**Background**
Hotels want drinks, toiletries and parcels taken to guest rooms at all hours without tying up night staff. Our buyer leases service robots to hotels, adds its own software and looks after them with a few travelling technicians. It needs an upright hotel delivery robot that rides lifts and hands goods over at the room door.

**Goals**
- Carry two guests' orders a trip, each locked away from the other: 10 kg and a box 200 wide, 180 high and 350 mm deep apiece.
- Drive at 1.2 m/s, climb and hold on 8 degree ramps fully loaded, also without power, and cross 15 mm lift sills.
- Stop from full speed within 0.5 m on a level floor.
- Run 8 hours at 60 W average.
- A door may come no more than 150 mm out toward the guest. Open, it bears 100 N down on its outer edge. Closing, it presses a hand caught at its edge with at most 50 N.
- Half a litre spilled in either compartment on a level floor stays there.
- A dead robot can be isolated, pushed away and opened without taking covers off.

**Constraints**
- At most 500 wide, 600 long and 1,100 mm high; at most 65 kg empty.
- The existing dock has two contacts on the centre line, 24 mm apart one above the other, centred 140 mm above the floor. It charges a 24 V battery at 5 A.
- An emergency stop in a mounting hole to IEC 60947-5-1 that takes a 100 N push.
- 3,000 robots a year, at a works cost of 3,000 euros each.
- The maker is a plastics moulder and sheet-metal shop. Its moulds open in one direction, without slides, and it has no welding bay.

The designer's answer:

**What ramps, sills and stops ask**

I reckon with 55 kg empty and 75 kg loaded. On 8 degrees the loaded robot pulls downhill with 75 × 9.81 × sin 8° = 102 N. Stopping from 1.2 m/s in 0.5 m takes 1.44 m/s², or 108 N. Both forces pass through the drive tyres, so tyre grip matters as much as motor torque.

**Six wheels, two of them sprung**

Two driven wheels beside the middle let the robot turn on the spot in a lift. If all six wheels were fixed, a hollow in the floor would leave a drive tyre hanging. If the body stood on springs, it would nod at every stop, and it is a metre high. So the body stands on four fixed passive wheels, and each drive wheel slides on its own with 15 mm of travel either way.

Two springs per wheel, 1.35 N/mm and compressed 43 mm, give 115 N. With about 42 N of wheel and carrier, each tyre presses with 157 N. At a friction of 0.6 the pair grips with 188 N. At full droop 117 N is left on each tyre, so 140 N of grip, still above 102 N.

At the rear are two 100 mm swivel casters. In front, a caster needs a clear circle of 158 mm, and only 116 mm lies between the drive wheel's opening and the end of the base plate. A nose 42 mm longer, which the push on the stop button needs anyway, would make room, but a caster's middle must still stay 79 mm behind its end. I take 100 mm omni wheels, which roll sideways without swivelling and so can stand further forward.

**Wheel drive and brakes**

The ramp needs 102 N × 0.0825 m / 2 = 4.2 N·m a wheel. Bought 6.5 inch hub motors give 8 N·m rated and turn at 139 rpm for 1.2 m/s, against 200 rpm available. They need no gearbox or belt. Each has a spring-applied 8 N·m brake; together they hold 194 N, though the tyres slip at 188 N.

Each motor shaft is clamped in a milled aluminium carrier, which slides in four PTFE-lined bushes on two 12 mm ground rods, 72 mm apart.

**Doors that step aside**

The opening is 294 mm wide. A hinged door would swing some 290 mm toward the guest. A sliding door needs as much wall beside the opening, and even a 500 mm body has only 103 mm there.

So each door hangs on a parallelogram with 177 mm arms that turns 110 degrees. The door comes out 102 mm at most and ends 286 mm to one side, clear of the compartment. One arm, the link, carries the door; the other, a thin crank, only moves it.

With 100 N on the open door's outer edge, 343 mm from the link's shaft, the moment is 34 N·m. The 16 mm shaft sees about 87 MPa. The link, 30 × 9.2 mm steel, sees about 105 MPa at its magnet hole, against a yield of 235 MPa.

A bought worm gearmotor gives 1.5 N·m, or 8.5 N at the crank's end. Just before the door shuts, the arms' angle turns that into 20 N against the side of the opening, and 27 N at the motor's 2 N·m peak. A sprung bolt slides into the link, so the door stays locked without power.

The cost aim decides that both doors are one moulding on one set of linkage pieces. The lower set is the upper one turned over, and opens to the other side.

**Frame without welds**

The base is 9.53 mm steel, about 7.5 kg lying below 40 mm, where weight helps a tall robot stand. Above it, posts sawn from 20 × 20 aluminium profile carry a 3.04 mm steel deck, then the cargo body: two 4.76 mm aluminium plates, four 518 mm posts and a galvanised back plate. The frame is screwed together. A welded tube frame would need a bay that the maker lacks.

**Skin and compartments**

The shells are ABS, 3.5 mm thick, moulded and painted. They part at an upright seam in each side, so each half leaves its mould in one direction. Holes that lie across that direction, such as those for the brake key in the front skirt, are drilled afterwards.

One moulded liner serves both compartments, with a shelf that slides in between beads. The shelf's 8 mm rim holds about 0.6 litres, and a loose tray below holds about 1 litre. On each of these floors 17 ribs, 8 mm high and 14 mm apart, carry the goods clear of a spill. Wherever a 60 mm cup stands between the outer ribs, it rests on at least three of them; 50 mm apart, they would let it rock on one. A 40 mm bottle stands too, though close to a side wall it may lean on that. What is narrower than 28 mm has to lie down. What spills past shelf and tray toward the front lands in a drip pan over the deck, which drains through two hoses to the floor.

**Seeing and being stopped**

A laser scanner looks out through a slot some 220 mm above the floor, over about 240 degrees. Two drop sensors look at the floor about 380 mm ahead of the front axles. A rubber safety edge stands 17 mm ahead of everything hard.

One contact of the stop button feeds the drive relay, wheel brakes, door motors and bolts. Pressing it cuts every drive and sets the brakes with no software involved, unless the key switch is holding them free for pushing.

**Bought parts, cables and hoses**

Motors, casters, omni wheels, battery, servo drive, computer, sensors and screen are bought. Three circuit boards are made: power, motion and doors. The lead that feeds the door board and the head's USB cables climb opposite sides of the back plate, tied as they go. Each wheel lead has a 200 mm loop for the suspension. The stop button's lead has 380 mm free, so the rear shell can stand clear while it is unplugged.

**Building and servicing**

Posts, rods and front wheels go on the base plate, then carriers, springs, electronics, casters and battery. The deck is pressed down against 150 N of spring force. The cargo body is built aside with its doors and screwed on; apron, front shell, head and rear shell follow.

The main switch sits in a niche in the apron. A hex key through the skirt frees each brake. A charger in the socket opposite starts a flat robot, which then opens its doors.

**Check against the brief**

- Size: met, 442 × 530 × 1,000 mm of the 500 × 600 × 1,100 allowed. Moving the wheels makes it 492 × 597 mm, which leaves 3 mm of length.
- Mass: about 55 kg by estimate, against 65; to be weighed.
- Goods: the box fits; the load is to be tested. The tightest places are 186 mm of height between the lower ribs and the beads that carry the shelf, 225 mm of width across the ribs and 358 mm of depth along them. The liner's floor is expected to sag 3 to 4 mm under 10 kg near the door, and the lower door's hanger passes about 4 mm beneath it. As the plastic creeps, that door could jam, so the floor must be stiffened there. The orders are locked apart: each door has its own bolt, and the beads and the front shell hold the shelf between them.
- Speed: met, 139 of 200 rpm.
- Ramp: met by working, 102 N against 188 N of grip, or 140 N where the tyres hang at full droop.
- Sill: missed from rest when loaded. The front pair carries about 205 N and needs about 210 N of push to climb 15 mm, more than the grip. It should cross at a run; to be tested. Stronger wheel springs wouldn't cure it: at the sill's edge the drive tyres need a friction of 47 / 67.5 = 0.70, whatever their load. So the controller must be taught to back off and take a run at 0.8 m/s, which brings 24 J, less what the jolts take; lifting all 75 kg by 15 mm takes 11 J.
- Stop: 188 N on 75 kg gives 0.29 m plus reaction time; to be tested. Empty, the robot nods forward as the brakes bite; how far, and what grip that leaves, has to be worked out for the wheels' new places. Down an 8 degree ramp it would take about 0.63 m from full speed, so the controller keeps to 0.9 m/s there: 0.63 × (0.9 / 1.2)² = 0.35 m.
- Running time: met, 24 V × 25.6 Ah / 60 W = 10.2 h. The pack's 8 parallel cells hold 3.2 Ah each. With 2.5 Ah a new pack would give just 8.0 h and an aged one would fall short; at 80% this one still has 20.5 Ah, or 8.2 h.
- Door travel: met, 102 of 150 mm.
- Door load: link and shaft hold by working; plastic skin, bay plate and joints to be tested. The empty robot should stay up, but it leans about 3 degrees, until the far drive tyre hangs.
- Closing force: 20 to 27 N by working; to be tested. Near its outermost point the linkage can push harder to the front or back, and there a person relies on software that reverses a stalled motor. Missed within 5 mm of that point, where the push can pass 50 N. Pressure-sensitive strips on the door's face and the hanger's back must reverse the motor first, without software; if it were only cut off, its self-locking worm would keep pressing. Their circuit, and their leads across the moving arms, have to be worked out.
- Spills: met with the floor clear, 0.57 and 0.98 litres after the 0.06 and 0.08 that the ribs take up, and round a watertight box of full size. Flat on the floor, the box would leave room for only about 0.2 and 0.3 litres; on its 8 mm ribs the spill runs under it. The shelf's ribs are as high as its rim, so the box takes nothing from the 0.57 litres. In the brimful tray, which slopes to the front, the box dips 6 mm at its front edge and takes 200 × 344 × 6 / 2 mm³ = 0.21 litres, which leaves 0.77.
- Dead robot: met for a flat battery, by switch, brake key and socket; opening it needs a charger. Missed for a failed board: the bolts have no hand release, so covers must come off to open the doors. Each bolt needs a cable to an outside lock, and each door a hold for pulling it open.
- Dock: met for place and current, pads at 128 and 152 mm on the centre line, with leads for 5 A. They lie 29 mm behind the front of the safety edge, so the buyer must tell us how far the dock's contacts stand out.
- Emergency stop: standard hole missed. 22.7 mm is the top of the range of 22.3 to 22.7, and cut level through a wall that leans 5.7 degrees it is 22.7 / cos 5.7° = 22.8 mm high. Shell and collar need 22.5 mm, drilled square to the wall. The 100 N push is missed if it is held on the empty robot, which tips at about 77 N; the shell's strength is to be tested.
- Works cost: not costed; parts, moulds and labour at 3,000 robots a year have to be added up against the 3,000 euros. Shared door pieces, a single liner, sawn posts and bought hub motors serve it.

There are three more weak spots; the first can't stay as it is. A steady push of about 77 N from behind at the stop button's height tips the empty robot: it first leans 6 degrees, until the drive tyres hang, and then 540 N × 137 mm / 964 mm is all that holds it. From the side, or from the front after reversing, some 60 N is enough. For the stop's 100 N the front wheels must move 100 × 964 / 540 − 137 = 42 mm forward, with nothing in hand until the robot's weight and balance are measured. From the other sides 100 N would take 40 × 964 / 540 = 71 mm more, past the size limit; casters 25 mm further back, and body and wheels 25 mm further out on each side, bring about 60 + 540 × 25 / 964 = 74 N. Whether that is enough there is an open question to the buyer. The doors sink by up to 2 mm in the play of their bushes, so their screws sit in upright slots for levelling. Changing the battery means taking off the rear shell and skirt, and we have yet to ask whether the buyer's travelling technicians can do that on site.

None of these changes is in the model yet; all hold up its release:

1. Place the wheels, then try sills at a run.
2. Give the doors their pressure-sensitive strips and holds, and the bolts their hand releases.
3. Stiffen the liner's floor near the door, and correct the stop's hole.

design.py (build123d, millimetres) builds the pieces and their assembly, and ends with product, the parts list, where each made piece names the folder of its shop programs. Its other words: bodies: what moves as one, the first standing still; joins: how the copies of a body hold; joints: a tree, each at 0 in the pose drawn; stops: copies that meet at the end of a range; loops: pins that close a linkage; rolls: how it runs on the floor; springs: their two ends; order: each copy with the way it comes from, and how far; show: about six seconds of the product at work; along: threaded on before the wire is fixed; carries: the load of its use; yearly: how many are made in a year; spec: the ratings, loads, sizes and flows of such a product; drives: what moves each axis; tools: tool points with their payload; harnesses: wires and cables with their ends, holds and runs, cut to length. Part 1 of 4:

FILE: design.py
"""Hotel delivery robot: two braked hub motors on sprung slides, between two omni wheels and two casters on the chassis; two bays with locked swing-out doors. It drives toward +y."""
import functools
import math
from bisect import bisect
from itertools import accumulate

from build123d import *


# ---- Stock
THIN, PLATE, THICK, STOUT, HEAVY, HEAVIEST = 1.52, 3.04, 4.76, 6.35, 7.94, 9.53  # sheet gauges
CLEAR = {3: 3.4, 4: 4.5, 5: 5.5, 6: 6.6}  # ISO 273 medium
CLINCH_HOLE, LARGE_CLINCH_HOLE, STANDOFF_HOLE = 5.4, 8.7, 4.2  # M4, M6, M3
NUT_H, TAB_T, TAB_X, TAB_H = 3.2, 0.8, 8, 10
POST, POST_THREAD = 20, 16  # slot 6 profile
LEAD_IN = 0.5
CRANK_BUSH, SLIDE_BUSH, LINK_BUSH, BUSH_FLANGE, BUSH_GRIP = (6, 8, 12), (12, 14, 20), (16, 18, 24), 1, 0.06  # bore, outside, flange: ISO 3547
CRANK_CLIP, LINK_CLIP, CLIP_PLAY = (5, 11, 0.7, 1.6), (12, 23, 1.3, 2.9), 0.1  # groove, outside, thickness, land behind it: DIN 6799
PIN_PLAY, PIN_CHAMFER, END_PLAY = 0.03, 0.3, 0.25

# ---- Skin. Rows: z, half width, y of the back, y of the front
BODY = [(60, 214, -236, 263), (100, 216, -239, 262), (200, 219, -244, 251), (250, 220, -246, 250), (420, 221, -250, 250), (600, 221, -250, 250),
        (720, 219, -249, 250), (800, 213, -247, 250), (850, 204, -243, 249), (900, 194, -238, 248)]  # the front swells over the wheels
SCOOP = [(740, 204, -233, 232), (815, 199, -223, 231), (880, 193, -216, 230), (930, 188, -211, 229), (980, 183, -206, 228)]
SKIRT = [(14, 200, -217, 251), (24, 203, -222, 252), (45, 207, -229, 254), (70, 209, -232, 255), (104, 210, -233, 256)]
CAP = [(0, 0), (4, 9), (11, 18), (21, 27), (33, 33), (45, 36), (56, 37)]  # inset, height
CAP_INSET = (0.62, 0.75, 0.9)  # share of that inset at the back, the sides and the front
REAR, FRONT = -1, 1
FULLNESS = {REAR: 4.0, FRONT: 4.6}  # power of the plan's superellipse
STATIONS = 14
SIDE_DRAFT, EDGE_DRAFT = 1.5, 0.6
SHELL_WALL, WALL = 3.5, 3
SEAM_Y, SEAM_GAP, LAP = 20, 0.6, 5
LIP, TONGUE = 1.6, 1.9  # depths under the skin at which the lap's two halves end and begin
FINGERS, FINGER, FINGER_TIP = (125, 180, 320, 480, 640, 770), (4, 1.8), 24  # behind the lap: heights, section, y of the tips
SKIRT_Z, SKIRT_TOP, SKIRT_RIM, SHELL_Z = 24, 97, 2, 92
SHOULDER_Z, LEDGE_RISE, LEDGE_BLEND, LEDGE_SWEEP, NECK = 796, 24, 4, 0.8, 8
TILT, BAND_Z, BAND_H = 16, 895, 22  # the head's slope, and the band's lower edge over y = 0
BAND_INSET = (1, 4, 8)
SLOT_Z = (205, 234)  # lidar slot
STOP_Z, STOP_LEAN, STOP_HOLE = 927, 5.7, 22.7  # hole to IEC 60947-5-1, 22.3 +0.4
COLLAR_D, COLLAR_H, COLLAR_WALL = 50, 14, 2
PLUG_AT = [(x, z) for z in (707, 466) for x in (-123, 123)]
PLUG_WELL, PLUG_Y, PLUG_H = 24, -240, 10
PIN_WELL_AT = [(x, z) for z in (512, 301) for x in (-169, 169)]
PIN_WELL, FRONT_WELL, WELL_WALL, WELL_FLOOR = 7.6, 10, 2, 3
SONAR_Z, SONAR_HOLE = 369, 14
WINDOW, WINDOW_Y, WINDOW_Z, WINDOW_T = (44, 24), -160, 998, 2

# ---- Head inside, in the head's own frame
CAP_BOSSES = [(x, y) for y in (-110, 90) for x in (-139, 139)]
SCREEN_Y, GLASS, SCREEN_BODY = 55, (250, 158, 2), (236, 144, 14)  # 10.1 inch
CAMERA, CAMERA_PITCH, CAMERA_HOLE_Y = (70, 25, 17), 45, -19
HEAD_CAMERA_Y, BAND_BAR_Y = 232, 15
BAND_RIBS, BAND_RIB_DROP = (-60, -25, 25, 60), 8
HEAD_WEB_X, HEAD_FOOT_X, HEAD_FOOT_Y, HEAD_SCREW_X, HEAD_SCREW_Y = 150, 176, (-125, 82), 165, (-105, -5)

# ---- Chassis
BASE_Z = SKIRT_Z + WALL
BASE_TOP = BASE_Z + HEAVIEST
BASE_PLAN = (194, -216, 244, 120, 100)  # half width, back, front, rear and front corner radius
DECK_Z = 194
DECK_TOP = DECK_Z + PLATE
DECK_PLAN = (208, -235, 241, 136, 112)
BASE_POSTS = [(x, y) for y in (-56, 156) for x in (-172, 172)] + [(0, 205)]
RISERS = [(x, y) for y in (-135, 15) for x in (-176, 176)]
SKIRT_SCREWS = {REAR: [(-184, -84), (-25, -207), (25, -207), (184, -84)], FRONT: [(-165, 190), (0, 232), (165, 190)]}
TRACK, TYRE_D, TYRE_W, RIM_D, BRAKE = 340, 165, 45, 130, (62, 12)  # 6.5 inch hub motor
AXLE_Y, AXLE_Z, WHEEL_ROOM = 48, TYRE_D / 2, (142, -32, 128)  # the room's inner edge, back and front
SHAFT_D, SHAFT_FLATS, SHAFT_END = 16, 14, 100
RELEASE_D, RELEASE_KEY, RELEASE_TURN, RELEASE_HOLE, HUB_ROOM = 10, 5, 90, 10, (199, 60)  # the brake's hand release; x and length of the skirt's notch for the hub
# The body stands on the front wheels and the casters. Each drive wheel slides on two rods, and two springs and its weight press it on the floor with 157 N
SLIDE_X, ROD_PITCH, ROD_THREAD, SLIDE_BUSH_L, DROOP = 120, 72, 13, 11, 15
CARRIER, CLAMP_L, CLAMP_PLAY, CLAMP_SCREWS = (38.1, 96, 76.2), 49, 0.5, [(x, y) for y in (-16, 16) for x in (-10, 10)]
CLAMP_EAR, CLAMP_EAR_D, CLAMP_EYE = (-30.5, 26), 22, 8  # takes the tie of the motor's lead
BUFFER_D, BUFFER_H, REBOUND_D, REBOUND_BORE, REBOUND_H = 30, 45, 22, 11.5, 5
CARRIER_Z = BASE_TOP + REBOUND_H + DROOP + BUSH_FLANGE
CARRIER_TOP = CARRIER_Z + CARRIER[2]
TRAVEL = (-DROOP, DECK_Z - BUFFER_H - CARRIER_TOP)
SPRING_WIRE, SPRING_D, SPRING_COILS, SPRING_FREE, SPRING_L = 1.6, 16.5, 15, 102, DECK_Z - CARRIER_TOP - BUSH_FLANGE  # 1.35 N/mm
OMNI_AT, OMNI_D, OMNI_W, OMNI_ROOM, OMNI_AXLE = (108, 192), 100, 38, (44, 103), (10, 70)
ROLLERS, ROLLER_L = 8, 22  # in each of a front wheel's two rows
WHEEL_BLOCK, BLOCK_PITCH, BLOCK_THREAD, BLOCK_DRILL = (31.75, 64, 31.75), (18, 44), 13, 16
CASTER_AT, CASTER_H, CASTER_ROOM, SKIRT_ROOM = (108, -131), 125, 79, 76
CASTER_D, CASTER_W, TRAIL, CASTER_PLATE, CASTER_PITCH, CASTER_T = 100, 28, 25, 76, 56, 2.5
YOKE = [(90, -200), (174, -168), (174, -140), (148, -100), (148, -46), (124, -27), (100, -27), (100, -46), (68, -46), (68, -165)]  # right half
YOKE_POSTS, YOKE_HANGERS = [(-112, -38), (112, -38)], [(-162, -156), (-58, -188), (58, -188), (162, -156)]
YOKE_TOP = CASTER_H + STOUT
BATTERY, BATTERY_PAD, BATTERY_PAD_R = (120, 200, 70), (100, 20, 5), 3
BATTERY_Y, BATTERY_Z, BATTERY_SCREWS = 29, BASE_TOP + THIN, [(-17, -150), (17, -150)]
PILLARS, PILLAR_H = [(-83, -36), (83, -36), (-67, 112), (67, 112)], 75
TRAY_Z = BASE_TOP + PILLAR_H
TRAY_TOP = TRAY_Z + THIN
DRIVE, DRIVE_Y, DRIVE_PITCH, DRIVE_FOOT = (150, 97, 31), -64, (134, 76), 3
BOARD_T, STANDOFF_H, YOKE_STANDOFF_H, BOARD_HOLE = 1.6, 8, 14, 3.2
POWER_BOARD, POWER_Y = (140, 148), 64
MOTION_BOARD, MOTION_AT = (100, 70), (108, -98)
DOOR_BOARD, DOOR_BOARD_Z = (130, 90), 590
BOARD_MARGIN, BOARD_R = 5, 3
COMPUTER, COMPUTER_Y, COMPUTER_PITCH = (130, 75, 30), -110, (100, 50)
LIDAR_Y, LIDAR, LIDAR_R, LIDAR_PITCH = 160, (77, 77, 39), 10, 61
LOW_CAMERA_Y = 251
# The front drop sensors see the floor 385 ahead of the front wheels, in line with the tyres' outer edges; a stop from 1.2 m/s takes 300
DROP_AT, DROP_DIP, DROP_SPLAY, DROP_EYE, DROP_BRACKET, DROP_WINDOW = (112, 212), 22, 12, 40, (34, 24, 50), (11, 18)  # bracket: width, foot, leg
DROP_SENSOR, DROP_HOLE, REAR_DROP_AT = (24, 14, 12), 11, (0, -188)  # screw pitch, width, height
SPEAKER_AT, SPEAKER_PITCH, SPEAKER_W, SPEAKER_CONE, BOND_AT = (0, 158), 62, 44, 38, (-62, 165)
GROMMETS, GROMMET_HOLE = [(0, -205), (0, 50)], 38
HOOD_Z, HOOD_WALL, HOOD_BACK, HOOD_SCREWS = 238, 2.5, [(50, 100), (230, 16)], [(-58, 80), (0, 86), (58, 80)]
HOOD_FOOT, HOOD_KERB = (30, 16), (26, 1.8, 5)  # the kerb on its roof: how far ahead of the back wall, thickness, height
HOOD_GATE, HOOD_GATE_D = (0, HOOD_BACK[0][1] + HOOD_KERB[0] + HOOD_KERB[1] / 2), 3.6  # a pip in the kerb takes the sprue
PAN_Z, PAN_TOP, PAN_WALL, PAN_INSET, PAN_DRAFT = DECK_TOP + 4, DECK_TOP + 12, 2, SHELL_WALL + 1.5, 2
PAN_FEET, KERB_TOP, KERB_GAP, LIDAR_SEAL = [(-190, 110), (-70, 222), (70, 222), (190, 110)], PAN_TOP + 4, 2, (3, 10)
DRAINS, DRAIN_HOLE, SPOUT, HOSE = [(-120, 112), (120, 112)], 18, (10, 7, 20), (13, 9)  # outside, bore, length
PLINTH, PLINTH_Y, PLINTH_Z = (190, 54), 249, 140
PAD, PAD_PITCH, PAD_STUD_X = (90, 14), 24, 30
BUTTON_X, BUTTON_HOLE = 76, 16.2
NICHE, NICHE_Y, NICHE_AT, NICHE_HOLE = (30, 42), 220, (153, 135), 12.2  # the main switch on the left, the charging socket on the right
BREAKER, BREAKER_TABS, BREAKER_TAB_L, JACK_L = (18, 40, 32), 24, 8, 22
BUMPER_Z, BUMPER_H, BUMPER_T, BUMPER_END, BUMPER_HOLE = 66, 26, 25, 210, 12  # it stands 17 ahead of all that is hard
BRACKET_W, BRACKET_LEG, BRACKET_FOOT, BRACKET_HOLE, BRACKET_SCREWS = 20, 24, 35, 15, (15, 27)
APRON_BRACKET = (150, 205)

# ---- Cargo body; heights count from the middle of the two bays
BAY_Z, BAY_H = 530, 259  # BAY_H: to the inner face of each bay plate
BAY_OUT = BAY_H + THICK
FLOOR_Z, ROOF_TOP = BAY_Z - BAY_OUT, BAY_Z + BAY_OUT
BAY_PLAN, BAY_LUG, BAY_LUG_X = (188, -180, 212, 22, 34), (30, 12), 123
POST_X, POST_Y = 154, (-170, 92)
BODY_POSTS = [(x, y) for y in POST_Y for x in (-POST_X, POST_X)]
BACK_Y, BACK_W, BACK_GAP = POST_Y[0] - POST / 2, 358, 0.5
BACK_SCREWS = [(x, h) for h in (-200, 20, 220) for x in (-POST_X, POST_X)]
LINER, LINER_R, LINER_DRAFT, LINER_BACK, FLANGE_Y, FLANGE = (280, 456), 14, 1, -167.5, 205, (358, 384)
LINER_PILOT = (18, BACK_Y - 4)
LINER_BOSSES = [(x, h) for h in (-130, 130) for x in (-110, 110)]
FLANGE_SCREWS, FLANGE_BOSS = [(x, h) for h in (-90, 90) for x in (-171, 171)], 10
RAIL_TOP, RAIL_H, RAIL_W = -3.5, 18, 9
SHELF_H, SHELF_RIM, SHELF_R, SHELF_Y, SHELF_LIP = 16, 8, 8, (-163.5, 238), (140, 7)
RAILS = [(RAIL_TOP - RAIL_H / 2, 208), (RAIL_TOP + SHELF_H + SHELF_RIM + 17, -110)]  # middle and front end: one under the shelf, a short one over its back
SPILL_Y, SPILL_H, SPILL_R, SPILL_WALL = (-163, 225), 16, 13, 2
BOX_RIBS = range(-112, 113, 14), (-148, 210), 1.5, 8  # on the shelf and in the spill tray: x, ends, thickness, height; close enough for cups to stand on
SEAL, SEAL_GAP = (3, 3), 2.2
LAMPS, LAMP_HOLE = [(0, 190), (0, -50)], 22.3
LINER_FEET, FOOT_D, FOOT_H = [(-60, -20), (60, -20)], 25, 33
FRONT_BRACKET = (178, 196)
OPENING_X, OPENING_H, OPENING_R, DOOR_GAP = 147, (11, BAY_H), 12, 2
BACK_TIES = {-50: (320, 460, 750), -28: (320, 460), 28: (440, 690, 750), 52: (515, 680), 80: (320, 465, 610, 750)}  # x: heights of the cable ties
BAY_TIES = [(45, y) for y in (-135, -35, 60, 170)]
DECK_TIES = {"lidar": (0, 0), "camera": (24, 0), "speaker": (-30, 0), "under camera": (-42, 112), "under speaker": (-60, 98), "floor": (52, 160), "left drop": (-56, 188),
             "computer": (36, -150), "under lidar": (18, 82), "left loop": (-88, 70), "right loop": (88, 70), "left wheel": (-78, 22), "right wheel": (78, 22),
             "pack": (-82, -100), "switch back": (-100, -40), "switch front": (-100, 100), "socket back": (66, 118), "socket front": (96, 168), "speaker front": (-74, 140)}

# ---- Door drive, drawn for the upper bay; the lower one is the same, turned over. The heavy link carries the door, the light crank moves it
LINK_L, SHUT_ANGLE, SWING = 177, 155, 110  # the door moves 286 aside and clears the bay
CRANK_AT, CRANK_W, CRANK_H, CRANK_PLAY = (-26, 63), 16, 249, 0.4
LINK_AT, LINK_W, LINK_H, LINK_T, LINK_BUSH_L = (125, 140), 30, 243, 9.2, 9  # ground to thickness, so that the clips' grooves stay free
KNEE_R, KNEE_ANGLE, MAGNET_R, MAGNET_HOLE = 123, 199, 44, 6.1
CRANK_COLLAR, LINK_COLLAR, THRUST_T = 12.7, 25.4, 1
HANGER_H, HANGER_Y, HANGER_X, HANGER_ELBOW_X, HANGER_EYE = 240.5, 231, (-65, -5), -135, 19
DOOR_SLOT = 7.5  # length of the upright slots for the door's screws, which set its height by 2 either way
FRAME_X, FRAME_H, FRAME_BARS = 116, (38, 206), (16, 24)  # the hanger's frame behind the door: its corners, and the widths of its tie and of its other bars
DOOR_RIB, DOOR_RIM, DOOR_BOSS, DOOR_BOSS_FLOOR = 1.5, (266, 198, 124), 8, 2.4  # the rim's width, height and middle
HOUSING, HOUSING_SCREW_R = (50.8, 19.05), 20
CRANK_HUB, HUB_SCREW_R, FLAT_ANGLE = (25.4, 10), 9, 60  # the set screw faces the front when the door is open
MOTOR_SHAFT, MOTOR_FLAT, MOTOR_SHAFT_L = 8, 3, 24
MOTOR_SCREWS = [(x, y) for y in (-31, 9) for x in (-14, 14)]
STOP_D, STOP_SPACER, STOP_H, STOP_R = 12, 8, 12, 55
LOCK, BOLT_D, BOLT_HOLE, BOLT_STROKE, BOLT_BITE = (34, 26, 24), 8, 9, 6, 4.7  # screw pitch, width, height; the bolt drops into the link's knee


def polar(radius, angle, origin=(0, 0)):
    return (origin[0] + radius * math.cos(math.radians(angle)), origin[1] + radius * math.sin(math.radians(angle)))


def slope(angle):
    return math.tan(math.radians(angle))


def corners(width, depth, centre=(0, 0)):
    return [(centre[0] + i * width / 2, centre[1] + j * depth / 2) for j in (-1, 1) for i in (-1, 1)]


def both_sides(*points):
    return [(s * x, y) for s in (-1, 1) for x, y in points]


def board_holes(size, centre=(0, 0)):
    """A screw at each corner, and one in the middle of the front and back edges of a large board."""
    width, depth = (s - 2 * BOARD_MARGIN for s in size)
    return corners(width, depth, centre) + (corners(0, depth, centre)[::2] if width > 125 else [])


CRANK_PIN, LINK_PIN = polar(LINK_L, SHUT_ANGLE, CRANK_AT), polar(LINK_L, SHUT_ANGLE, LINK_AT)
KNEE = polar(KNEE_R, KNEE_ANGLE, LINK_AT)
HUB_SCREWS, HOUSING_SCREWS = ([polar(radius, angle) for angle in (0, 120, 240)] for radius in (HUB_SCREW_R, HOUSING_SCREW_R))
FRAME_ROOT, FRAME_CORNERS = (sum(HANGER_X) / 2, FRAME_H[1]), [(x, h) for h in FRAME_H for x in (-FRAME_X, FRAME_X)]
DOOR_SCREWS = [*FRAME_CORNERS, FRAME_ROOT, (0, FRAME_H[0])]
END_SENSORS = [polar(MAGNET_R, KNEE_ANGLE - turn, LINK_AT) for turn in (0, SWING)]
SENSOR_PITCH = 20
END_STOPS = [polar((LINK_W + STOP_D) / 2, KNEE_ANGLE - turn + side, polar(STOP_R, KNEE_ANGLE - turn, LINK_AT)) for turn, side in ((0, 90), (SWING, -90))]
DROP_BRACKETS = [Pos(x, y, DECK_Z) * Rot(0, 0, -math.copysign(DROP_SPLAY, x)) for x, y in both_sides(DROP_AT)]
DROP_SEAT = Pos(0, *polar(DROP_EYE, -90 - DROP_DIP, (0, -PLATE / 2))) * Rot(90 - DROP_DIP, 0, 0) * Pos(0, 0, PLATE / 2)
HEAD = Plane((0, 0, BAND_Z), x_dir=(1, 0, 0), z_dir=(0, *polar(1, 90 - TILT)))


# ======== Modelling helpers
def level(z):
    return Plane.XY.offset(z)


def upright(y):
    """Sketch plane at that y, with x and z as its axes; its normal points to the back."""
    return Plane.XZ.offset(-y)


def edge_plane(z, rise):
    """A shell's edge: at height z on the seam, rising or falling to the front by the draft."""
    return Plane((0, SEAM_Y, z), x_dir=(1, 0, 0), z_dir=(0, -rise * slope(EDGE_DRAFT), 1))


def drill(plane, points, diameter, depth):
    """Holes from a plane, along its normal (against it if depth is negative)."""
    with BuildSketch(plane) as pattern:
        with Locations(*points):
            Circle(diameter / 2)
    extrude(pattern.sketch, amount=depth, dir=plane.z_dir, mode=Mode.SUBTRACT)


def cone(start, way, diameter, length, draft):
    """A round boss or core pin that widens from its start by the draft."""
    return Solid.make_cone(diameter / 2, diameter / 2 + length * slope(draft), length, Plane(start, z_dir=way))


def slab(x0, x1, y0, y1, z0, z1):
    return Solid.make_box(x1 - x0, y1 - y0, z1 - z0, Plane((x0, y0, z0)))


def tapered(plane, size, radius, length, draft, centre=(0, 0)):
    """A rounded rectangle drawn along a plane's normal, widening by the draft."""
    grow = abs(length) * slope(draft)
    with BuildPart() as block:
        for offset_by, more in ((0, 0), (length, grow)):
            with BuildSketch(plane.offset(offset_by)):
                with Locations(centre):
                    RectangleRounded(size[0] + 2 * more, size[1] + 2 * more, radius + more)
        loft(ruled=True)
    return block.part


def turned(*outline):
    """A solid of revolution about z, from (diameter, z) points."""
    with BuildPart() as part:
        with BuildSketch(Plane.XZ):
            Polygon(*[(d / 2, z) for d, z in outline], align=None)
        revolve(axis=Axis.Z)
    return part.part


def ring(outside, bore, z0, z1):
    return turned((bore, z0), (outside, z0), (outside, z1), (bore, z1))


def folded(plane, middle, thickness):
    """Section of a sheet bent along its middle line, with an inside radius of one thickness."""
    points = [Vector(p) for p in middle]
    ways = [(b - a).normalized() for a, b in zip(points, points[1:])]
    lefts = [Vector(-w.Y, w.X) * (thickness / 2) for w in ways]
    shifts = [lefts[0], *((a + b) / (1 + a.dot(b) / a.dot(a)) for a, b in zip(lefts, lefts[1:])), lefts[-1]]
    with BuildSketch(plane) as section:
        Polygon(*[p - s for p, s in zip(points, shifts)], *[p + s for p, s in zip(points, shifts)][::-1], align=None)
        for k in range(1, len(points) - 1):
            inward = shifts[k] * math.copysign(1, ways[k - 1].cross(ways[k]).Z)
            for corner, radius in ((points[k] + inward, thickness), (points[k] - inward, 2 * thickness)):
                fillet(section.vertices().sort_by_distance(corner)[0], radius)
    return section.sketch


def plate_outline(half, back, front, rear_radius, front_radius):
    with BuildSketch() as outline:
        Polygon((-half, back), (half, back), (half, front), (-half, front), align=None)
        fillet(outline.vertices().group_by(Axis.Y)[0], rear_radius)
        fillet(outline.vertices().group_by(Axis.Y)[-1], front_radius)
    return outline.sketch


# ======== The skin
@functools.cache
def quarter(side):
    """A quarter of the unit plan in fine steps, from the seam to the centre line; it leans in by the draft."""
    turns = [k * math.pi / 4000 for k in range(2001)]
    depths = [math.sin(t) ** (2 / FULLNESS[side]) for t in turns]
    return [Vector(wide * (1 - slope(SIDE_DRAFT) * deep), deep) for wide, deep in zip(depths[::-1], depths)]


@functools.cache
def plan(side):
    """Evenly spaced stations round one half of the unit plan, with one more past each end of the seam."""
    fine = quarter(side)
    run = [0, *accumulate((b - a).length for a, b in zip(fine, fine[1:]))]
    step = run[-1] / STATIONS
    spots = [(bisect(run, step * k) - 1, step * k) for k in range(STATIONS)]
    half = [Vector(1 + slope(SIDE_DRAFT) * step, -step), *(fine[i] + (fine[i + 1] - fine[i]) * ((s - run[i]) / (run[i + 1] - run[i])) for i, s in spots), fine[-1]]
    return [(p.X, p.Y) for p in half] + [(-p.X, p.Y) for p in half[-2::-1]]


def row(rows, z):
    """Half width, back and front at any height, on smooth curves through the rows."""
    def rate(i):
        below, above = rows[max(i - 1, 0)], rows[min(i + 1, len(rows) - 1)]
        return [(q - p) / (above[0] - below[0]) for p, q in zip(below, above)]
    k = min(max(bisect([r[0] for r in rows], z) - 1, 0), len(rows) - 2)
    h = rows[k + 1][0] - rows[k][0]
    t = (z - rows[k][0]) / h
    return [(1 + 2 * t) * (1 - t) ** 2 * a + t * (1 - t) ** 2 * h * p + t * t * (3 - 2 * t) * b + t * t * (t - 1) * h * q
            for a, b, p, q in zip(rows[k], rows[k + 1], rate(k), rate(k + 1))][1:]


def spot(rows, side, station, z):
    half, back, front = row(rows, z)
    return Vector(station[0] * half, SEAM_Y + station[1] * ((front if side == FRONT else back) - SEAM_Y), z)


def skin_y(rows, side, x, z):
    wide = abs(x) / row(rows, z)[0]
    return spot(rows, side, tuple(min(quarter(side), key=lambda p: abs(p.X - wide))), z).Y


def band_z(y):
    return BAND_Z - y * slope(TILT)


def rim(side, station):
    """Where the scooped wall meets the band."""
    z = BAND_Z
    for _ in range(10):
        z = band_z(spot(SCOOP, side, station, z).Y)
    return spot(SCOOP, side, station, z)


def blend(before, corner, after):
    return [before * (1 - t) ** 2 + corner * (2 * t * (1 - t)) + after * t * t for t in (1 / 3, 2 / 3)]


def shell_profile(side, station):
    """Up the shell at one station: wall, blend, ledge, blend, scoop. The ledge is level across the back and sweeps up each side to the band."""
    top = rim(side, station).Z
    sweep = min(max(1 - station[1] / LEDGE_SWEEP, 0), 1) ** 1.5 if side == REAR else 1
    low = SHOULDER_Z + (top - NECK - LEDGE_RISE - SHOULDER_Z) * sweep * sweep * (3 - 2 * sweep)
    high, foot = low + LEDGE_RISE, SHELL_Z - 12
    wall = [spot(BODY, side, station, foot + (low - LEDGE_BLEND - foot) * k / 10) for k in range(11)]
    scoop = [spot(SCOOP, side, station, high + LEDGE_BLEND + (top + 12 - high - LEDGE_BLEND) * k / 3) for k in range(4)]
    outer, inner = spot(BODY, side, station, low), spot(SCOOP, side, station, high)
    step = (inner - outer).normalized() * LEDGE_BLEND
    return [*wall, *blend(wall[-1], outer, outer + step), outer + step, inner - step, *blend(inner - step, inner, scoop[0]), *scoop]


def tangent(points, k):
    chords = [b - a for a, b in zip(points[max(k - 1, 0):k + 1], points[max(k - 1, 0) + 1:k + 2])]
    return sum((c / c.length ** 2 for c in chords), Vector()).normalized()


def sunk(net, depth):
    """A net of points (a profile for each station), moved along its normals."""
    return [[p - tangent([line[j] for line in net], k).cross(tangent(profile, j)).normalized() * depth for j, p in enumerate(profile)] for k, profile in enumerate(net)]


def half_body(net, breaks):
    """The solid behind such a net, lofted strip by strip."""
    rings = [Wire([Edge.make_spline(list(line), parameters=list(range(len(net)))), Edge.make_line(line[-1], line[0])]) for line in zip(*net)]
    strips = [face for a, b in zip(breaks, breaks[1:]) for face in Shell.make_loft(rings[a:b + 1]).faces()]
    return Solid(Shell([Face(rings[0]), *strips, Face(rings[-1])]))


@functools.cache
def shell_body(side, depth=0):
    """The rear or front half of the body as one solid, depth under the skin; it runs on past all its edges."""
    net = sunk([shell_profile(side, s) for s in plan(side)], side * depth)
    for profile in net:
        profile[0].Z, profile[-1].Z = SHELL_Z - 12 - depth / 4, band_z(profile[-1].Y) + 12 + depth / 4
    return half_body(net, (0, 10, 13, 14, 17, 20))


@functools.cache
def skirt_body(side, depth=0):
    low, high = SKIRT[0][0], SKIRT[-1][0]
    net = sunk([[spot(SKIRT, side, s, low + (high - low) * k / 6) for k in range(7)] for s in plan(side)], side * depth)
    for profile in net:
        profile[0].Z, profile[-1].Z = low - depth / 4, high + depth / 4
    return half_body(net, (0, 6))


@functools.cache
def head_outline():
    """Round the band's lower edge, in the head's frame: each point, the way inward there, and how far it lies to the front (-1 to 1)."""
    stations = [(FRONT, s) for s in plan(FRONT)[1:-2]] + [(REAR, s) for s in plan(REAR)[-2:1:-1]]
    points = [Vector(p.X, p.Y) for p in (HEAD.to_local_coords(rim(side, s)) for side, s in stations)]
    ways = [(points[(k + 1) % len(points)] - points[k - 1]).normalized() for k in range(len(points))]
    return [(p, Vector(-w.Y, w.X), side * s[1]) for p, w, (side, s) in zip(points, ways, stations)]


def graded(values, forward):
    back, middle, front = values
    return middle + forward * (front - back) / 2 + forward ** 2 * ((front + back) / 2 - middle)


def head_loft(lines):
    return Solid.make_loft([Wire([Edge.make_spline(line, periodic=True, parameters=list(range(len(line) + 1)))]) for line in lines])


@functools.cache
def band_body(depth=0):
    return head_loft([[p + inward * (graded(BAND_INSET, f) * z / BAND_H + depth) + Vector(0, 0, z) for p, inward, f in head_outline()] for z in (SEAM_GAP - depth, BAND_H - depth)])


@functools.cache
def cap_body(depth=0):
    section = [Vector(inset * CAP_INSET[1], height) for inset, height in CAP]
    ways = [Vector(0.3, 1), *(tangent(section, k) for k in range(1, len(CAP) - 1)), Vector(1, 0)]
    return head_loft([[p + inward * (graded(BAND_INSET, f) + inset * graded(CAP_INSET, f) + depth * way.Y) + Vector(0, 0, BAND_H + height - depth * way.X)
                       for p, inward, f in head_outline()] for (inset, height), way in zip(CAP, ways)])


# ======== Shells
SHELL_EDGE, APRON_EDGE, BROW_EDGE = edge_plane(SHELL_Z, 1), edge_plane(SLOT_Z[0], -1), edge_plane(SLOT_Z[1], 1)
WELL_Y = BACK_Y - THIN
REAR_WELLS = [((x, WELL_Y, z), d) for points, d in ((PLUG_AT, PLUG_WELL), (PIN_WELL_AT, PIN_WELL)) for x, z in points]
FRONT_WELLS = [((x, FRONT_BRACKET[1], z), FRONT_WELL) for x, z in corners(2 * FRONT_BRACKET[0], 2 * (BAY_H - BRACKET_HOLE), (0, BAY_Z))]
FLANGE_WELLS = [((x, FLANGE_Y + SHELL_WALL, BAY_Z + h), FRONT_WELL) for x, h in FLANGE_SCREWS]
APRON_WELLS = [((x, y, DECK_Z - BRACKET_HOLE), FRONT_WELL) for x, y in both_sides(APRON_BRACKET)]
ON_SHELF = Pos(0, FLANGE_Y, BAY_Z + RAIL_TOP) * Rot(-EDGE_DRAFT, 0, 0) * Pos(0, -FLANGE_Y, 0)
STOP_AT = Pos(0, skin_y(SCOOP, REAR, 0, STOP_Z), STOP_Z) * Rot(90 - STOP_LEAN, 0, 0)
WINDOW_SEAT = Plane(HEAD.location.inverse() * Pos(0, WINDOW_Y, WINDOW_Z))
BUTTONS, NICHES = both_sides((BUTTON_X, PLINTH_Z)), both_sides(NICHE_AT)
CAP_TOP = BAND_H + CAP[-1][1]


def well_cones(wells, side, share):
    """Screw wells that stand on the frame and widen to the skin: their bores (share 0) or their outsides (share 1)."""
    return [cone(Vector(at) + Vector(0, side * WELL_FLOOR * (1 - share), 0), (0, side, 0), d + 2 * WELL_WALL * share, 75, EDGE_DRAFT) for at, d in wells]


def sink_wells(wells, side):
    add([boss & shell_body(side, LIP) for boss in well_cones(wells, side, 1)])
    add(well_cones(wells, side, 0), mode=Mode.SUBTRACT)
    for (x, y, z), _ in wells:
        drill(upright(y), [(x, z)], CLEAR[4], -side * WELL_FLOOR)


def front_wall(lower, upper):
    """The front half's wall between two edges, with the tongue that laps into the rear shell."""
    with BuildPart() as wall:
        add(shell_body(FRONT))
        add(shell_body(FRONT, SHELL_WALL), mode=Mode.SUBTRACT)
        split(bisect_by=upright(SEAM_Y - LAP), keep=Keep.BOTTOM)
        split(bisect_by=lower, keep=Keep.TOP)
        split(bisect_by=upper, keep=Keep.BOTTOM)
        add(slab(-300, 300, SEAM_Y - 2 * LAP, SEAM_Y + SEAM_GAP / 2, 0, 1100) - shell_body(REAR, TONGUE), mode=Mode.SUBTRACT)
    return wall.part


def seam_finger(side, z):
    """Rib inside the rear shell whose tip reaches behind the front half's tongue, so that the seam can't gape"""
    proud, thick = FINGER
    x, root = row(BODY, z)[0] - SHELL_WALL, SEAM_Y - LAP - SEAM_GAP / 2
    with BuildPart() as finger:
        add(tapered(upright(FINGER_TIP), (2 * proud, thick), 0.5, 170, EDGE_DRAFT, (side * x, z)))
        with BuildSketch(level(z)):
            Polygon(*[(side * (x + out), y) for out, y in ((-0.2, root), (10, root), (10, FINGER_TIP), (-1.8, FINGER_TIP), (-0.35, SEAM_Y))[::side]], align=None)
        extrude(amount=5, both=True, mode=Mode.SUBTRACT)
    return finger.part & shell_body(REAR, TONGUE)


def rear_moulding():
    with BuildPart() as shell:
        add(shell_body(REAR))
        add(shell_body(REAR, SHELL_WALL), mode=Mode.SUBTRACT)
        split(bisect_by=upright(SEAM_Y - SEAM_GAP / 2), keep=Keep.TOP)
        split(bisect_by=SHELL_EDGE, keep=Keep.TOP)
        split(bisect_by=HEAD, keep=Keep.BOTTOM)
        add(slab(-300, 300, SEAM_Y - LAP - SEAM_GAP / 2, SEAM_Y + LAP, 0, 1100) & shell_body(REAR, LIP), mode=Mode.SUBTRACT)
        add([seam_finger(side, z) for side in (-1, 1) for z in FINGERS])
        sink_wells(REAR_WELLS, REAR)
        drill(upright(BACK_Y), [(0, STOP_Z)], STOP_HOLE, 50)
    return shell.part


def make_rear_shell():
    with BuildPart() as shell:
        add(rear_moulding())
        drill(upright(BACK_Y), [(0, SONAR_Z)], SONAR_HOLE, 80)
    return shell.part


def make_front_shell():
    with BuildPart() as shell:
        add(front_wall(BROW_EDGE, HEAD))
        sink_wells(FRONT_WELLS + FLANGE_WELLS, FRONT)
        lip = (ON_SHELF * Pos(0, SHELF_Y[1] + SHELF_LIP[1], WALL / 2)).position.Z
        for s in (-1, 1):  # two ribs hold the shelf's lip between them
            add(tapered(upright(SHELF_Y[1] + 0.5), (SHELF_LIP[0], 1.8), 0.5, -10, EDGE_DRAFT, (0, lip + s * (WALL / 2 + 1.3))) & shell_body(FRONT, LIP))
        with BuildSketch(upright(FLANGE_Y)):
            with Locations(*[(0, BAY_Z + s * sum(OPENING_H) / 2) for s in (-1, 1)]):
                RectangleRounded(2 * OPENING_X, OPENING_H[1] - OPENING_H[0], OPENING_R)
        extrude(amount=-50, mode=Mode.SUBTRACT)
    return shell.part


def plinth(depth):
    """The apron's recess, which keeps feet and luggage off the charging pads, the power button and the key switch."""
    return tapered(upright(PLINTH_Y - depth), [s + 1.5 * depth for s in PLINTH], 12 + 0.75 * depth, -20, 15, (0, PLINTH_Z))


def niches(depth):
    """Recesses in the apron's corners, which guard the main switch and the charging socket."""
    return [tapered(upright(NICHE_Y - depth), [s + 1.5 * depth for s in NICHE], 8 + 0.75 * depth, -45, 2, at) for at in NICHES]


def drop_window(bracket):
    """Where a drop sensor's beam passes the apron."""
    eye = Plane(bracket * DROP_SEAT)
    at = eye.origin
    for _ in range(3):
        at = eye.origin + eye.z_dir * ((skin_y(BODY, FRONT, at.X, at.Z) - SHELL_WALL / 2 - eye.origin.Y) / eye.z_dir.Y)
    return at.X, at.Z


def make_apron():
    with BuildPart() as apron:
        add(front_wall(SHELL_EDGE, APRON_EDGE))
        add([backing & shell_body(FRONT, LIP) for backing in (plinth(SHELL_WALL), *niches(SHELL_WALL))])
        add([plinth(0), *niches(0)], mode=Mode.SUBTRACT)
        sink_wells(APRON_WELLS, FRONT)
        drill(upright(PLINTH_Y), corners(2 * PAD_STUD_X, PAD_PITCH, (0, PLINTH_Z)), CLEAR[4], SHELL_WALL)
        drill(upright(PLINTH_Y), BUTTONS, BUTTON_HOLE, SHELL_WALL)
        drill(upright(NICHE_Y), NICHES, NICHE_HOLE, SHELL_WALL)
        with BuildSketch(upright(FLANGE_Y)):
            with Locations((0, DECK_Z - CAMERA[2] / 2)):
                RectangleRounded(CAMERA[0] + 2, CAMERA[2] + 2, 3)
            with Locations(*map(drop_window, DROP_BRACKETS)):
                RectangleRounded(*DROP_WINDOW, 4)
        extrude(amount=-70, mode=Mode.SUBTRACT)
    return apron.part


def skirt_end(side):
    return Plane((0, SEAM_Y + side * SEAM_GAP / 4, SKIRT_TOP), x_dir=(1, 0, 0), z_dir=(0, side, slope(EDGE_DRAFT)))


def skirt_recess(side):
    """The room under the skirt's flange, in which the base plate lies."""
    edge = [spot(SKIRT, side, s, SKIRT_Z) for s in plan(side)]
    net = [[Vector(p.X, p.Y, z) for z in (SKIRT_Z - 1, BASE_TOP)] for p in edge]
    return half_body([[low[0], high[1]] for low, high in zip(sunk(net, side * SKIRT_RIM), sunk(net, side * (SKIRT_RIM + 0.2)))], (0, 1))


def make_skirt(side):
    """Half of the dark skirt. Its tabs screw onto the base plate from above, so it slides off with the robot standing."""
    with BuildPart() as skirt:
        add(skirt_body(side))
        add([skirt_body(side, WALL).split(level(BASE_TOP + WALL)), skirt_recess(side)], mode=Mode.SUBTRACT)
        split(bisect_by=skirt_end(side), keep=Keep.TOP)
        split(bisect_by=level(SKIRT_Z), keep=Keep.TOP)
        split(bisect_by=level(SKIRT_TOP), keep=Keep.BOTTOM)
        with BuildSketch(level(BASE_TOP)):
            add(plate_outline(BASE_PLAN[0] + 0.5, *BASE_PLAN[1:]))
            with Locations(*both_sides(CASTER_AT)):
                Circle(SKIRT_ROOM)
            if side == FRONT:
                with Locations(*both_sides(OMNI_AT)):
                    RectangleRounded(*OMNI_ROOM, 10)
                with Locations((0, AXLE_Y)):
                    RectangleRounded(2 * HUB_ROOM[0], HUB_ROOM[1], 2)
            for x, y in SKIRT_SCREWS[side]:
                outward = 90 * side if abs(x) < abs(y) else 0 if x > 0 else 180
                with Locations(polar(20, outward, (x, y))):
                    SlotCenterToCenter(40, 18, rotation=outward, mode=Mode.SUBTRACT)
        extrude(amount=WALL, mode=Mode.SUBTRACT)
        drill(level(BASE_TOP), SKIRT_SCREWS[side], CLEAR[4], WALL)
    return skirt.part


def make_rear_skirt():
    return make_skirt(REAR)


def make_front_skirt():
    with BuildPart() as skirt:
        add(make_skirt(FRONT))
        drill(upright(FLANGE_Y), [(0, BUMPER_Z)], BUMPER_HOLE, -70)
        drill(Plane.YZ.offset(-TRACK), [(AXLE_Y, AXLE_Z)], RELEASE_HOLE, 2 * TRACK)  # a hex key reaches each brake's release
    return skirt.part


def camera_notch():
    return tapered(level(BAND_H - WALL), (CAMERA[0] + 1, 40), 1, -30, 1, (0, HEAD_CAMERA_Y))


def band_rib(x):
    """Reaches down behind the rear shell's top edge, so that the shell stands firm when the stop button is struck"""
    def inside(z):
        height = HEAD.from_local_coords((0, min(p.Y for p, _, _ in head_outline()), z)).Z
        return HEAD.to_local_coords(Vector(x, skin_y(SCOOP, REAR, x, height) + SHELL_WALL + 0.3, height)).Y
    edge, top = inside(SEAM_GAP), BAND_H - WALL + 0.5
    with BuildPart() as rib:
        for sections in (((-BAND_RIB_DROP, inside(-BAND_RIB_DROP), edge + 9), (SEAM_GAP, edge, edge + 12)), ((SEAM_GAP, edge - 2, edge + 12), (top, edge - 1, edge + 16))):
            for z, back, front in sections:
                with BuildSketch(level(z)):
                    with Locations((x, (back + front) / 2)):
                        Rectangle(1.9 - 2 * (top - z) * slope(EDGE_DRAFT), front - back)
            loft(ruled=True)
    return rib.part


def make_band():
    """The grey ring under the cap; its top flange carries the cap and the upper depth camera."""
    with BuildPart() as band:
        add(band_body())
        add(band_body(WALL), mode=Mode.SUBTRACT)
        add(camera_notch(), mode=Mode.SUBTRACT)
        add([band_rib(x) for x in BAND_RIBS])
        with BuildSketch(level(BAND_H)):
            for back, front in ((-196, BAND_BAR_Y - 15), (BAND_BAR_Y + 15, 196)):
                with Locations((0, (back + front) / 2)):
                    RectangleRounded(244, front - back, 50)
        extrude(amount=-WALL, mode=Mode.SUBTRACT)
        drill(level(BAND_H), CAP_BOSSES, CLEAR[4], -WALL)
        drill(level(BAND_H), corners(CAMERA_PITCH, 0, (0, HEAD_CAMERA_Y + CAMERA_HOLE_Y))[:2], CLEAR[3], -WALL)
    return band.part


def window_pocket(depth):
    """The level seat of the oval window on the cap's ridge, depth under its floor."""
    with BuildPart() as pocket:
        for z, more in ((-depth, 0.3 + depth), (8, 3.5 + 1.4 * depth)):
            with BuildSketch(WINDOW_SEAT.offset(z)):
                SlotOverall(WINDOW[0] + 2 * more, WINDOW[1] + 2 * more)
        loft(ruled=True)
    return pocket.part


def screen_pocket(depth):
    return tapered(level(CAP_TOP - GLASS[2] - depth), [s + 1.6 + 2 * depth for s in GLASS[:2]], 9 + depth, 8, 2, (0, SCREEN_Y))


def make_cap():
    with BuildPart() as cap:
        add(cap_body())
        add(cap_body(WALL), mode=Mode.SUBTRACT)
        bosses = [cone((x, y, BAND_H), (0, 0, 1), 8.4, 45, EDGE_DRAFT) for x, y in CAP_BOSSES]
        for backing in (window_pocket(WALL), screen_pocket(WALL), *bosses):
            add(backing & cap_body(WALL / 3))
        add([window_pocket(0), screen_pocket(0)], mode=Mode.SUBTRACT)
        add([cone((x, y, BAND_H), (0, 0, 1), 3.3, CAP[-1][1] - WALL - 0.5, -EDGE_DRAFT) for x, y in CAP_BOSSES], mode=Mode.SUBTRACT)
        with BuildSketch(level(CAP_TOP)):
            with Locations((0, SCREEN_Y)):
                RectangleRounded(SCREEN_BODY[0] + 2, SCREEN_BODY[1] + 2, 3)
        extrude(amount=-10, mode=Mode.SUBTRACT)
        drill(level(CAP_TOP), [(0, WINDOW_SEAT.origin.Y)], 13, -15)
    return cap.part


def make_top_window():
    with BuildPart() as window:
        with BuildSketch():
            SlotOverall(*WINDOW)
        extrude(amount=WINDOW_T)
    return window.part


def collar_cone(depth):
    return cone((0, 0, depth), (0, 0, 1), COLLAR_D - 2 * depth - 2 * (COLLAR_H - depth) * slope(6), COLLAR_H, 6)


def make_stop_collar():
    with BuildPart() as collar:
        add(collar_cone(0))
        add(collar_cone(COLLAR_WALL), mode=Mode.SUBTRACT)
        rounds = collar.edges().filter_by(GeomType.CIRCLE).sort_by(Axis.Z)
        fillet(rounds[:2], 1.5)
        drill(Plane.XY, [(0, 0)], STOP_HOLE, COLLAR_WALL)
    return collar.part


def make_screw_plug():
    """Soft cap that hides a screw; over its eight crush ribs it is 0.7 larger than its well."""
    across = PLUG_WELL + 2 * (WELL_Y - WELL_FLOOR - PLUG_Y) * slope(EDGE_DRAFT)
    with BuildPart() as plug:
        add(cone((0, 0, 0), (0, 0, -1), across, PLUG_H, -EDGE_DRAFT))
        chamfer(plug.edges().sort_by(Axis.Z)[0], 0.6)
        add([cone((*polar(across / 2 - 0.45, 22.5 + 45 * k), 0), (0, 0, -1), 1.6, PLUG_H - 2, -1.2) for k in range(8)])
        add(cone((0, 0, -2), (0, 0, -1), across - 4.4, PLUG_H, 1), mode=Mode.SUBTRACT)
    return plug.part


def ahead_of_wall(*sections):
    """What lies in front of the hood's V-shaped back wall; sections: a height, and how far forward the wall is shifted there."""
    with BuildPart() as room:
        for z, shift in sections:
            with BuildSketch(level(z)):
                right = [(x, y + shift) for x, y in HOOD_BACK] + [(HOOD_BACK[-1][0], 300)]
                Polygon(*right, *[(-x, y) for x, y in right[::-1]], align=None)
        loft(ruled=True)
    return room.part


def hood_room(depth):
    """The room under the hood's roof, grown by depth."""
    return ahead_of_wall(*[(z, (z - PAN_TOP) * slope(2) - 1.1 * depth) for z in (PAN_TOP - 1, HOOD_Z + depth)])


def hood_limit():
    half, back, front, _, radius = DECK_PLAN
    return tapered(level(PAN_TOP), (2 * half + 4, front - back + 4), radius, 60, -EDGE_DRAFT, (0, (front + back) / 2))


def hood_feet(thickness):
    length, width = HOOD_FOOT
    with BuildSketch(level(PAN_TOP)) as feet:
        with Locations(*[(x, y + length / 2) for x, y in HOOD_SCREWS]):
            SlotCenterToCenter(length, width, rotation=90)
    extrude(feet.sketch, amount=thickness)


def make_lidar_hood():
    """The kerb on its roof turns drips from the bays to the front and the sides, where they fall into the pan"""
    (ahead, thick, high), roof = HOOD_KERB, HOOD_Z + HOOD_WALL
    lean = high * slope(2)
    with BuildPart() as hood:
        add(hood_room(HOOD_WALL))
        add(ahead_of_wall((roof, ahead), (roof + high, ahead + lean)) - ahead_of_wall((roof, ahead + thick), (roof + high, ahead + thick - lean)))
        add(cone((*HOOD_GATE, roof + high), (0, 0, -1), HOOD_GATE_D, high, 2))
        add(hood_limit(), mode=Mode.INTERSECT)
        hood_feet(HOOD_WALL)
        add(hood_room(0), mode=Mode.SUBTRACT)
        drill(level(PAN_TOP), HOOD_SCREWS, CLEAR[4], HOOD_WALL)
    return hood.part


def slot_block(*sections):
    """The body's front half as it is at the lidar slot; sections: a height, and the depth under the skin there."""
    edge = [spot(BODY, FRONT, s, PAN_TOP) for s in plan(FRONT)]
    net = [[Vector(p.X, p.Y, z) for z, _ in sections] for p in edge]
    return half_body([[low[0], high[1]] for low, high in zip(*[sunk(net, depth) for _, depth in sections])], (0, 1))


def pan_block(depth):
    """The pan's basin, depth under its outside. Its back wall lies under the hood's, and a little behind it."""
    insets = [(z, depth + (PAN_TOP - z) * slope(PAN_DRAFT)) for z in (PAN_Z + depth, PAN_TOP + depth)]
    return slot_block(*[(z, PAN_INSET + inset) for z, inset in insets]) & ahead_of_wall(*[(z, 1.1 * (inset - PAN_WALL) - 0.5) for z, inset in insets])


def lidar_well(depth, foot):
    """The pan's opening for the lidar, grown by depth."""
    return tapered(level(KERB_TOP), [s + 2 * (KERB_GAP + depth) for s in LIDAR[:2]], LIDAR_R + KERB_GAP + depth, foot - KERB_TOP, 1, (0, LIDAR_Y))


def spouts(diameter, top):
    tip = PAN_Z - SPOUT[2]
    return [cone((x, y, tip), (0, 0, 1), diameter, top - tip, EDGE_DRAFT) for x, y in DRAINS]


def make_drip_pan():
    """Floor of the lidar slot. It covers the deck's holes and the apron's edge, and drains by two hoses to below the base plate"""
    flange = PAN_TOP - PAN_WALL
    with BuildPart() as pan:
        add(slot_block((flange, SEAM_GAP), (PAN_TOP, SEAM_GAP)) & ahead_of_wall((flange, -1), (PAN_TOP, -1)))
        add(pan_block(0))
        hood_feet(-PAN_WALL)
        add([cone((x, y, DECK_TOP), (0, 0, 1), 8.4, flange - DECK_TOP, 1) for x, y in HOOD_SCREWS])
        add([cone((x, y, DECK_TOP), (0, 0, 1), 2.4, PAN_Z - DECK_TOP, 3) for x, y in PAN_FEET] + spouts(SPOUT[0], PAN_Z))
        add(pan_block(PAN_WALL), mode=Mode.SUBTRACT)
        add(lidar_well(PAN_WALL, PAN_Z))
        add([lidar_well(0, DECK_TOP), *spouts(SPOUT[1], PAN_TOP)], mode=Mode.SUBTRACT)
        add([cone((x, y, DECK_TOP), (0, 0, 1), CLEAR[4], PAN_TOP - DECK_TOP, EDGE_DRAFT) for x, y in HOOD_SCREWS], mode=Mode.SUBTRACT)
    return pan.part


# ======== Cargo bays, about their middle
def liner_half(y):
    return LINER[0] / 2 - (FLANGE_Y - y) * slope(LINER_DRAFT)


def shelf_rail(side, depth, middle, end):
    """A bead pressed in from the liner's side wall, depth under its inner face."""
    with BuildPart() as rail:
        for y in (end - depth, LINER_BACK - 5):
            grow = (FLANGE_Y - y) * slope(EDGE_DRAFT) - depth
            with BuildSketch(upright(y)):
                with Locations((side * (liner_half(y) - RAIL_W + depth + 15), middle)):
                    RectangleRounded(30, RAIL_H + 2 * grow, 1.5)
        loft(ruled=True)
    return rail.part


def liner_room(depth, front):
    """The room inside the liner, grown by depth, from its back wall to y = front."""
    back = LINER_BACK + SHELL_WALL - depth
    less = (FLANGE_Y - back) * slope(LINER_DRAFT) - depth
    with BuildPart() as room:
        add(tapered(upright(back), [s - 2 * less for s in LINER], LINER_R - less, back - front, LINER_DRAFT))
        fillet(room.faces().sort_by(Axis.Y)[0].edges(), 3 + depth)
        add([shelf_rail(side, depth, *rail) for side in (-1, 1) for rail in RAILS], mode=Mode.SUBTRACT)
    return room.part


def hanger_notches():
    width = HANGER_X[1] - HANGER_X[0] + 30
    return [tapered(upright(HANGER_Y - 5), (width, 24), 1, -30, 2, (s * (HANGER_X[0] - 3 + width / 2), s * LINER[1] / 2)) for s in (-1, 1)]


def liner_pilot(depth):
    """Hollow spigot that centres the liner in the back plate."""
    diameter, tip = LINER_PILOT
    return cone((0, tip + depth, 0), (0, 1, 0), diameter - 2 * depth, LINER_BACK - tip, 1)

def make_liner():
    with BuildPart() as liner:
        add(liner_room(SHELL_WALL, FLANGE_Y))
        outside = [s + 2 * SHELL_WALL for s in LINER]
        add(tapered(upright(FLANGE_Y), outside, LINER_R + SHELL_WALL, -40, -EDGE_DRAFT) & door_block(WALL + SEAL_GAP))
        with BuildSketch(upright(FLANGE_Y)):
            RectangleRounded(*FLANGE, 8)
        extrude(amount=-SHELL_WALL)
        add(liner_room(0, FLANGE_Y + 50), mode=Mode.SUBTRACT)
        add(hanger_notches(), mode=Mode.SUBTRACT)
        add([cone((x, FLANGE_Y - FLANGE_BOSS, h), (0, 1, 0), 8.4, FLANGE_BOSS, 1) for x, h in FLANGE_SCREWS])
        add([cone((x, FLANGE_Y + SHELL_WALL, h), (0, -1, 0), 3.4, FLANGE_BOSS + 1.5, -EDGE_DRAFT) for x, h in FLANGE_SCREWS], mode=Mode.SUBTRACT)
        drill(upright(LINER_BACK), LAMPS, LAMP_HOLE, -SHELL_WALL)
        add([cone((x, BACK_Y, h), (0, 1, 0), 8.4, LINER_BACK - BACK_Y, 1) for x, h in LINER_BOSSES])
        add([cone((x, BACK_Y, h), (0, 1, 0), 3.3, LINER_BACK - BACK_Y, -EDGE_DRAFT) for x, h in LINER_BOSSES], mode=Mode.SUBTRACT)
        add(liner_pilot(0))
        add(liner_pilot(SHELL_WALL), mode=Mode.SUBTRACT)
    return liner.part


def liner_insert(ends, radius, *sections):
    """A block that follows the liner's side walls between two values of y; sections: a height, and the inset there."""
    with BuildPart() as block:
        for z, less in sections:
            with BuildSketch(level(z)) as outline:
                right = [(liner_half(y) - 0.5 - less, y + way * less) for y, way in zip(ends, (1, -1))]
                Polygon(*right, *[(-x, y) for x, y in right[::-1]], align=None)
                fillet(outline.vertices(), radius - less)
        loft(ruled=True)
    return block.part


def shelf_hollow(depth):
    """The room under the shelf, depth from its outside."""
    with BuildPart() as hollow:
        add(liner_insert(SHELF_Y, SHELF_R, *[(z, depth + z * slope(1)) for z in (-depth, SHELF_H - depth)]))
        fillet(hollow.faces().sort_by(Axis.Z)[-1].edges(), 4 - depth)
    return hollow.part


def shelf_dish():
    with BuildPart() as dish:
        add(liner_insert(SHELF_Y, SHELF_R, (SHELF_H, WALL), (SHELF_H + SHELF_RIM, WALL - SHELF_RIM * slope(3))))
        fillet(dish.faces().sort_by(Axis.Z)[0].edges(), 1.5)
    return dish.part


def box_ribs(floor):
    """They carry boxes, cups and bottles clear of a spill, which runs between them and round their ends."""
    across, (back, front), thick, high = BOX_RIBS
    return [tapered(level(floor + high), (thick, front - back), 0.5, -high - 0.5, EDGE_DRAFT, (x, (back + front) / 2)) for x in across]


def make_shelf():
    """Slides in between the liner's beads; the front shell then shuts it in by its lip. Its rim holds 0.6 litres of a spill."""
    with BuildPart() as shelf:
        add(liner_insert(SHELF_Y, SHELF_R, *[(z, z * slope(1)) for z in (0, SHELF_H + SHELF_RIM)]))
        add(shelf_dish(), mode=Mode.SUBTRACT)
        fillet(shelf.faces().sort_by(Axis.Z)[-1].edges(), 0.8)
        add(tapered(Plane.XY, (SHELF_LIP[0], 2 * SHELF_LIP[1]), 4, WALL, -1, (0, SHELF_Y[1])))
        add(box_ribs(SHELF_H))
        add(shelf_hollow(WALL), mode=Mode.SUBTRACT)
        for y in range(round(SHELF_Y[0]) + 44, SHELF_Y[1] - 20, 44):
            with BuildSketch(Plane.YZ):
                with Locations((y, SHELF_H - WALL - 5)):
                    Trapezoid(1.8, 10, 89, rotation=180)
            extrude(amount=liner_half(y) - 2.5, both=True)
    return shelf.part


def spill_block(depth):
    with BuildPart() as block:
        add(liner_insert(SPILL_Y, SPILL_R + 5, *[(z, 0.5 + depth + (SPILL_H - z) * slope(2)) for z in (depth, SPILL_H + depth)]))
        fillet(block.faces().sort_by(Axis.Z)[0].edges(), SPILL_R - depth)
    return block.part


def make_spill_tray():
    """Covers the lower bay's floor from wall to wall, holds a litre, and slides out to be washed."""
    with BuildPart() as tray:
        add(spill_block(0))
        add(spill_block(SPILL_WALL), mode=Mode.SUBTRACT)
        add(box_ribs(SPILL_WALL))
    return tray.part


def door_block(depth):
    """All that lies behind the door's face, depth under it. The face follows the front of the body."""
    face = [(x, skin_y(BODY, FRONT, x, BAY_Z) - depth) for x in range(-175, 176, 25)]
    with BuildPart() as block:
        with BuildSketch(level(-340)):
            with BuildLine():
                Spline(*face)
                Polyline(face[-1], (260, face[-1][1]), (260, 100), (-260, 100), (-260, face[0][1]), face[0])
            make_face()
        extrude(amount=680, dir=(0, 0, 1))
    return block.part


def door_ribs(tip):
    """A rim that reaches into the liner's mouth, and ribs across it through the screw bosses; they bear on the frame."""
    width, height, middle = DOOR_RIM
    with BuildPart() as ribs:
        add(tapered(upright(tip), (width, height), 10, -15, EDGE_DRAFT, (0, middle)))
        add(tapered(upright(tip), (width - 2 * DOOR_RIB, height - 2 * DOOR_RIB), 10 - DOOR_RIB, -15, -EDGE_DRAFT, (0, middle)), mode=Mode.SUBTRACT)
        add([tapered(upright(tip), (width - DOOR_RIB, DOOR_RIB), 0.2, -15, EDGE_DRAFT, (0, h)) for h in FRAME_H])
        add([tapered(upright(tip), (DOOR_RIB, height - DOOR_RIB), 0.2, -15, EDGE_DRAFT, at) for at in both_sides((FRAME_X, middle))])
    return ribs.part


def make_door():
    """A ribbed skin, screwed to the hanger's steel frame near all four corners."""
    foot = HANGER_Y + THICK
    middle, height = sum(OPENING_H) / 2, OPENING_H[1] - OPENING_H[0]
    with BuildPart() as door:
        with BuildSketch(upright(FLANGE_Y)):
            with Locations((0, middle)):
                RectangleRounded(2 * (OPENING_X - DOOR_GAP), height - 2 * DOOR_GAP, OPENING_R - DOOR_GAP)
        extrude(amount=-50)
        add(door_block(0), mode=Mode.INTERSECT)
        add(door_block(WALL), mode=Mode.SUBTRACT)
        for stiffener in (door_ribs(foot), *[cone((x, foot, h), (0, 1, 0), DOOR_BOSS, 20, EDGE_DRAFT) for x, h in DOOR_SCREWS]):
            add(stiffener & door_block(WALL - 1))
        add([cone((x, foot, h), (0, 1, 0), 2.8, skin_y(BODY, FRONT, x, BAY_Z) - DOOR_BOSS_FLOOR - foot, -EDGE_DRAFT) for x, h in DOOR_SCREWS], mode=Mode.SUBTRACT)
    return door.part


# ======== Chassis
CARRIER_BORES = corners(0, ROD_PITCH)[::2]
CARRIERS, RODS = both_sides((SLIDE_X, AXLE_Y)), both_sides(*[(SLIDE_X, AXLE_Y + y) for _, y in CARRIER_BORES])
BLOCKS = both_sides((OMNI_AT[0] - (OMNI_ROOM[0] + WHEEL_BLOCK[0]) / 2, OMNI_AT[1]))
BLOCK_SCREWS = [at for block in BLOCKS for at in corners(*BLOCK_PITCH, block)]
CASTER_SCREWS = both_sides(*corners(CASTER_PITCH, CASTER_PITCH, CASTER_AT))
DROP_SCREWS, REAR_DROP_SCREWS = (corners(DROP_SENSOR[0], 0, at)[:2] for at in ((0, 0), REAR_DROP_AT))
DROP_FOOT_SCREWS = corners(DROP_SENSOR[0], 0, (0, DROP_BRACKET[1] - 7))[:2]
DRIVE_STUDS, COMPUTER_SCREWS = corners(*DRIVE_PITCH, (0, DRIVE_Y)), corners(*COMPUTER_PITCH, (0, COMPUTER_Y))
LIDAR_SCREWS = corners(LIDAR_PITCH, LIDAR_PITCH, (0, LIDAR_Y))
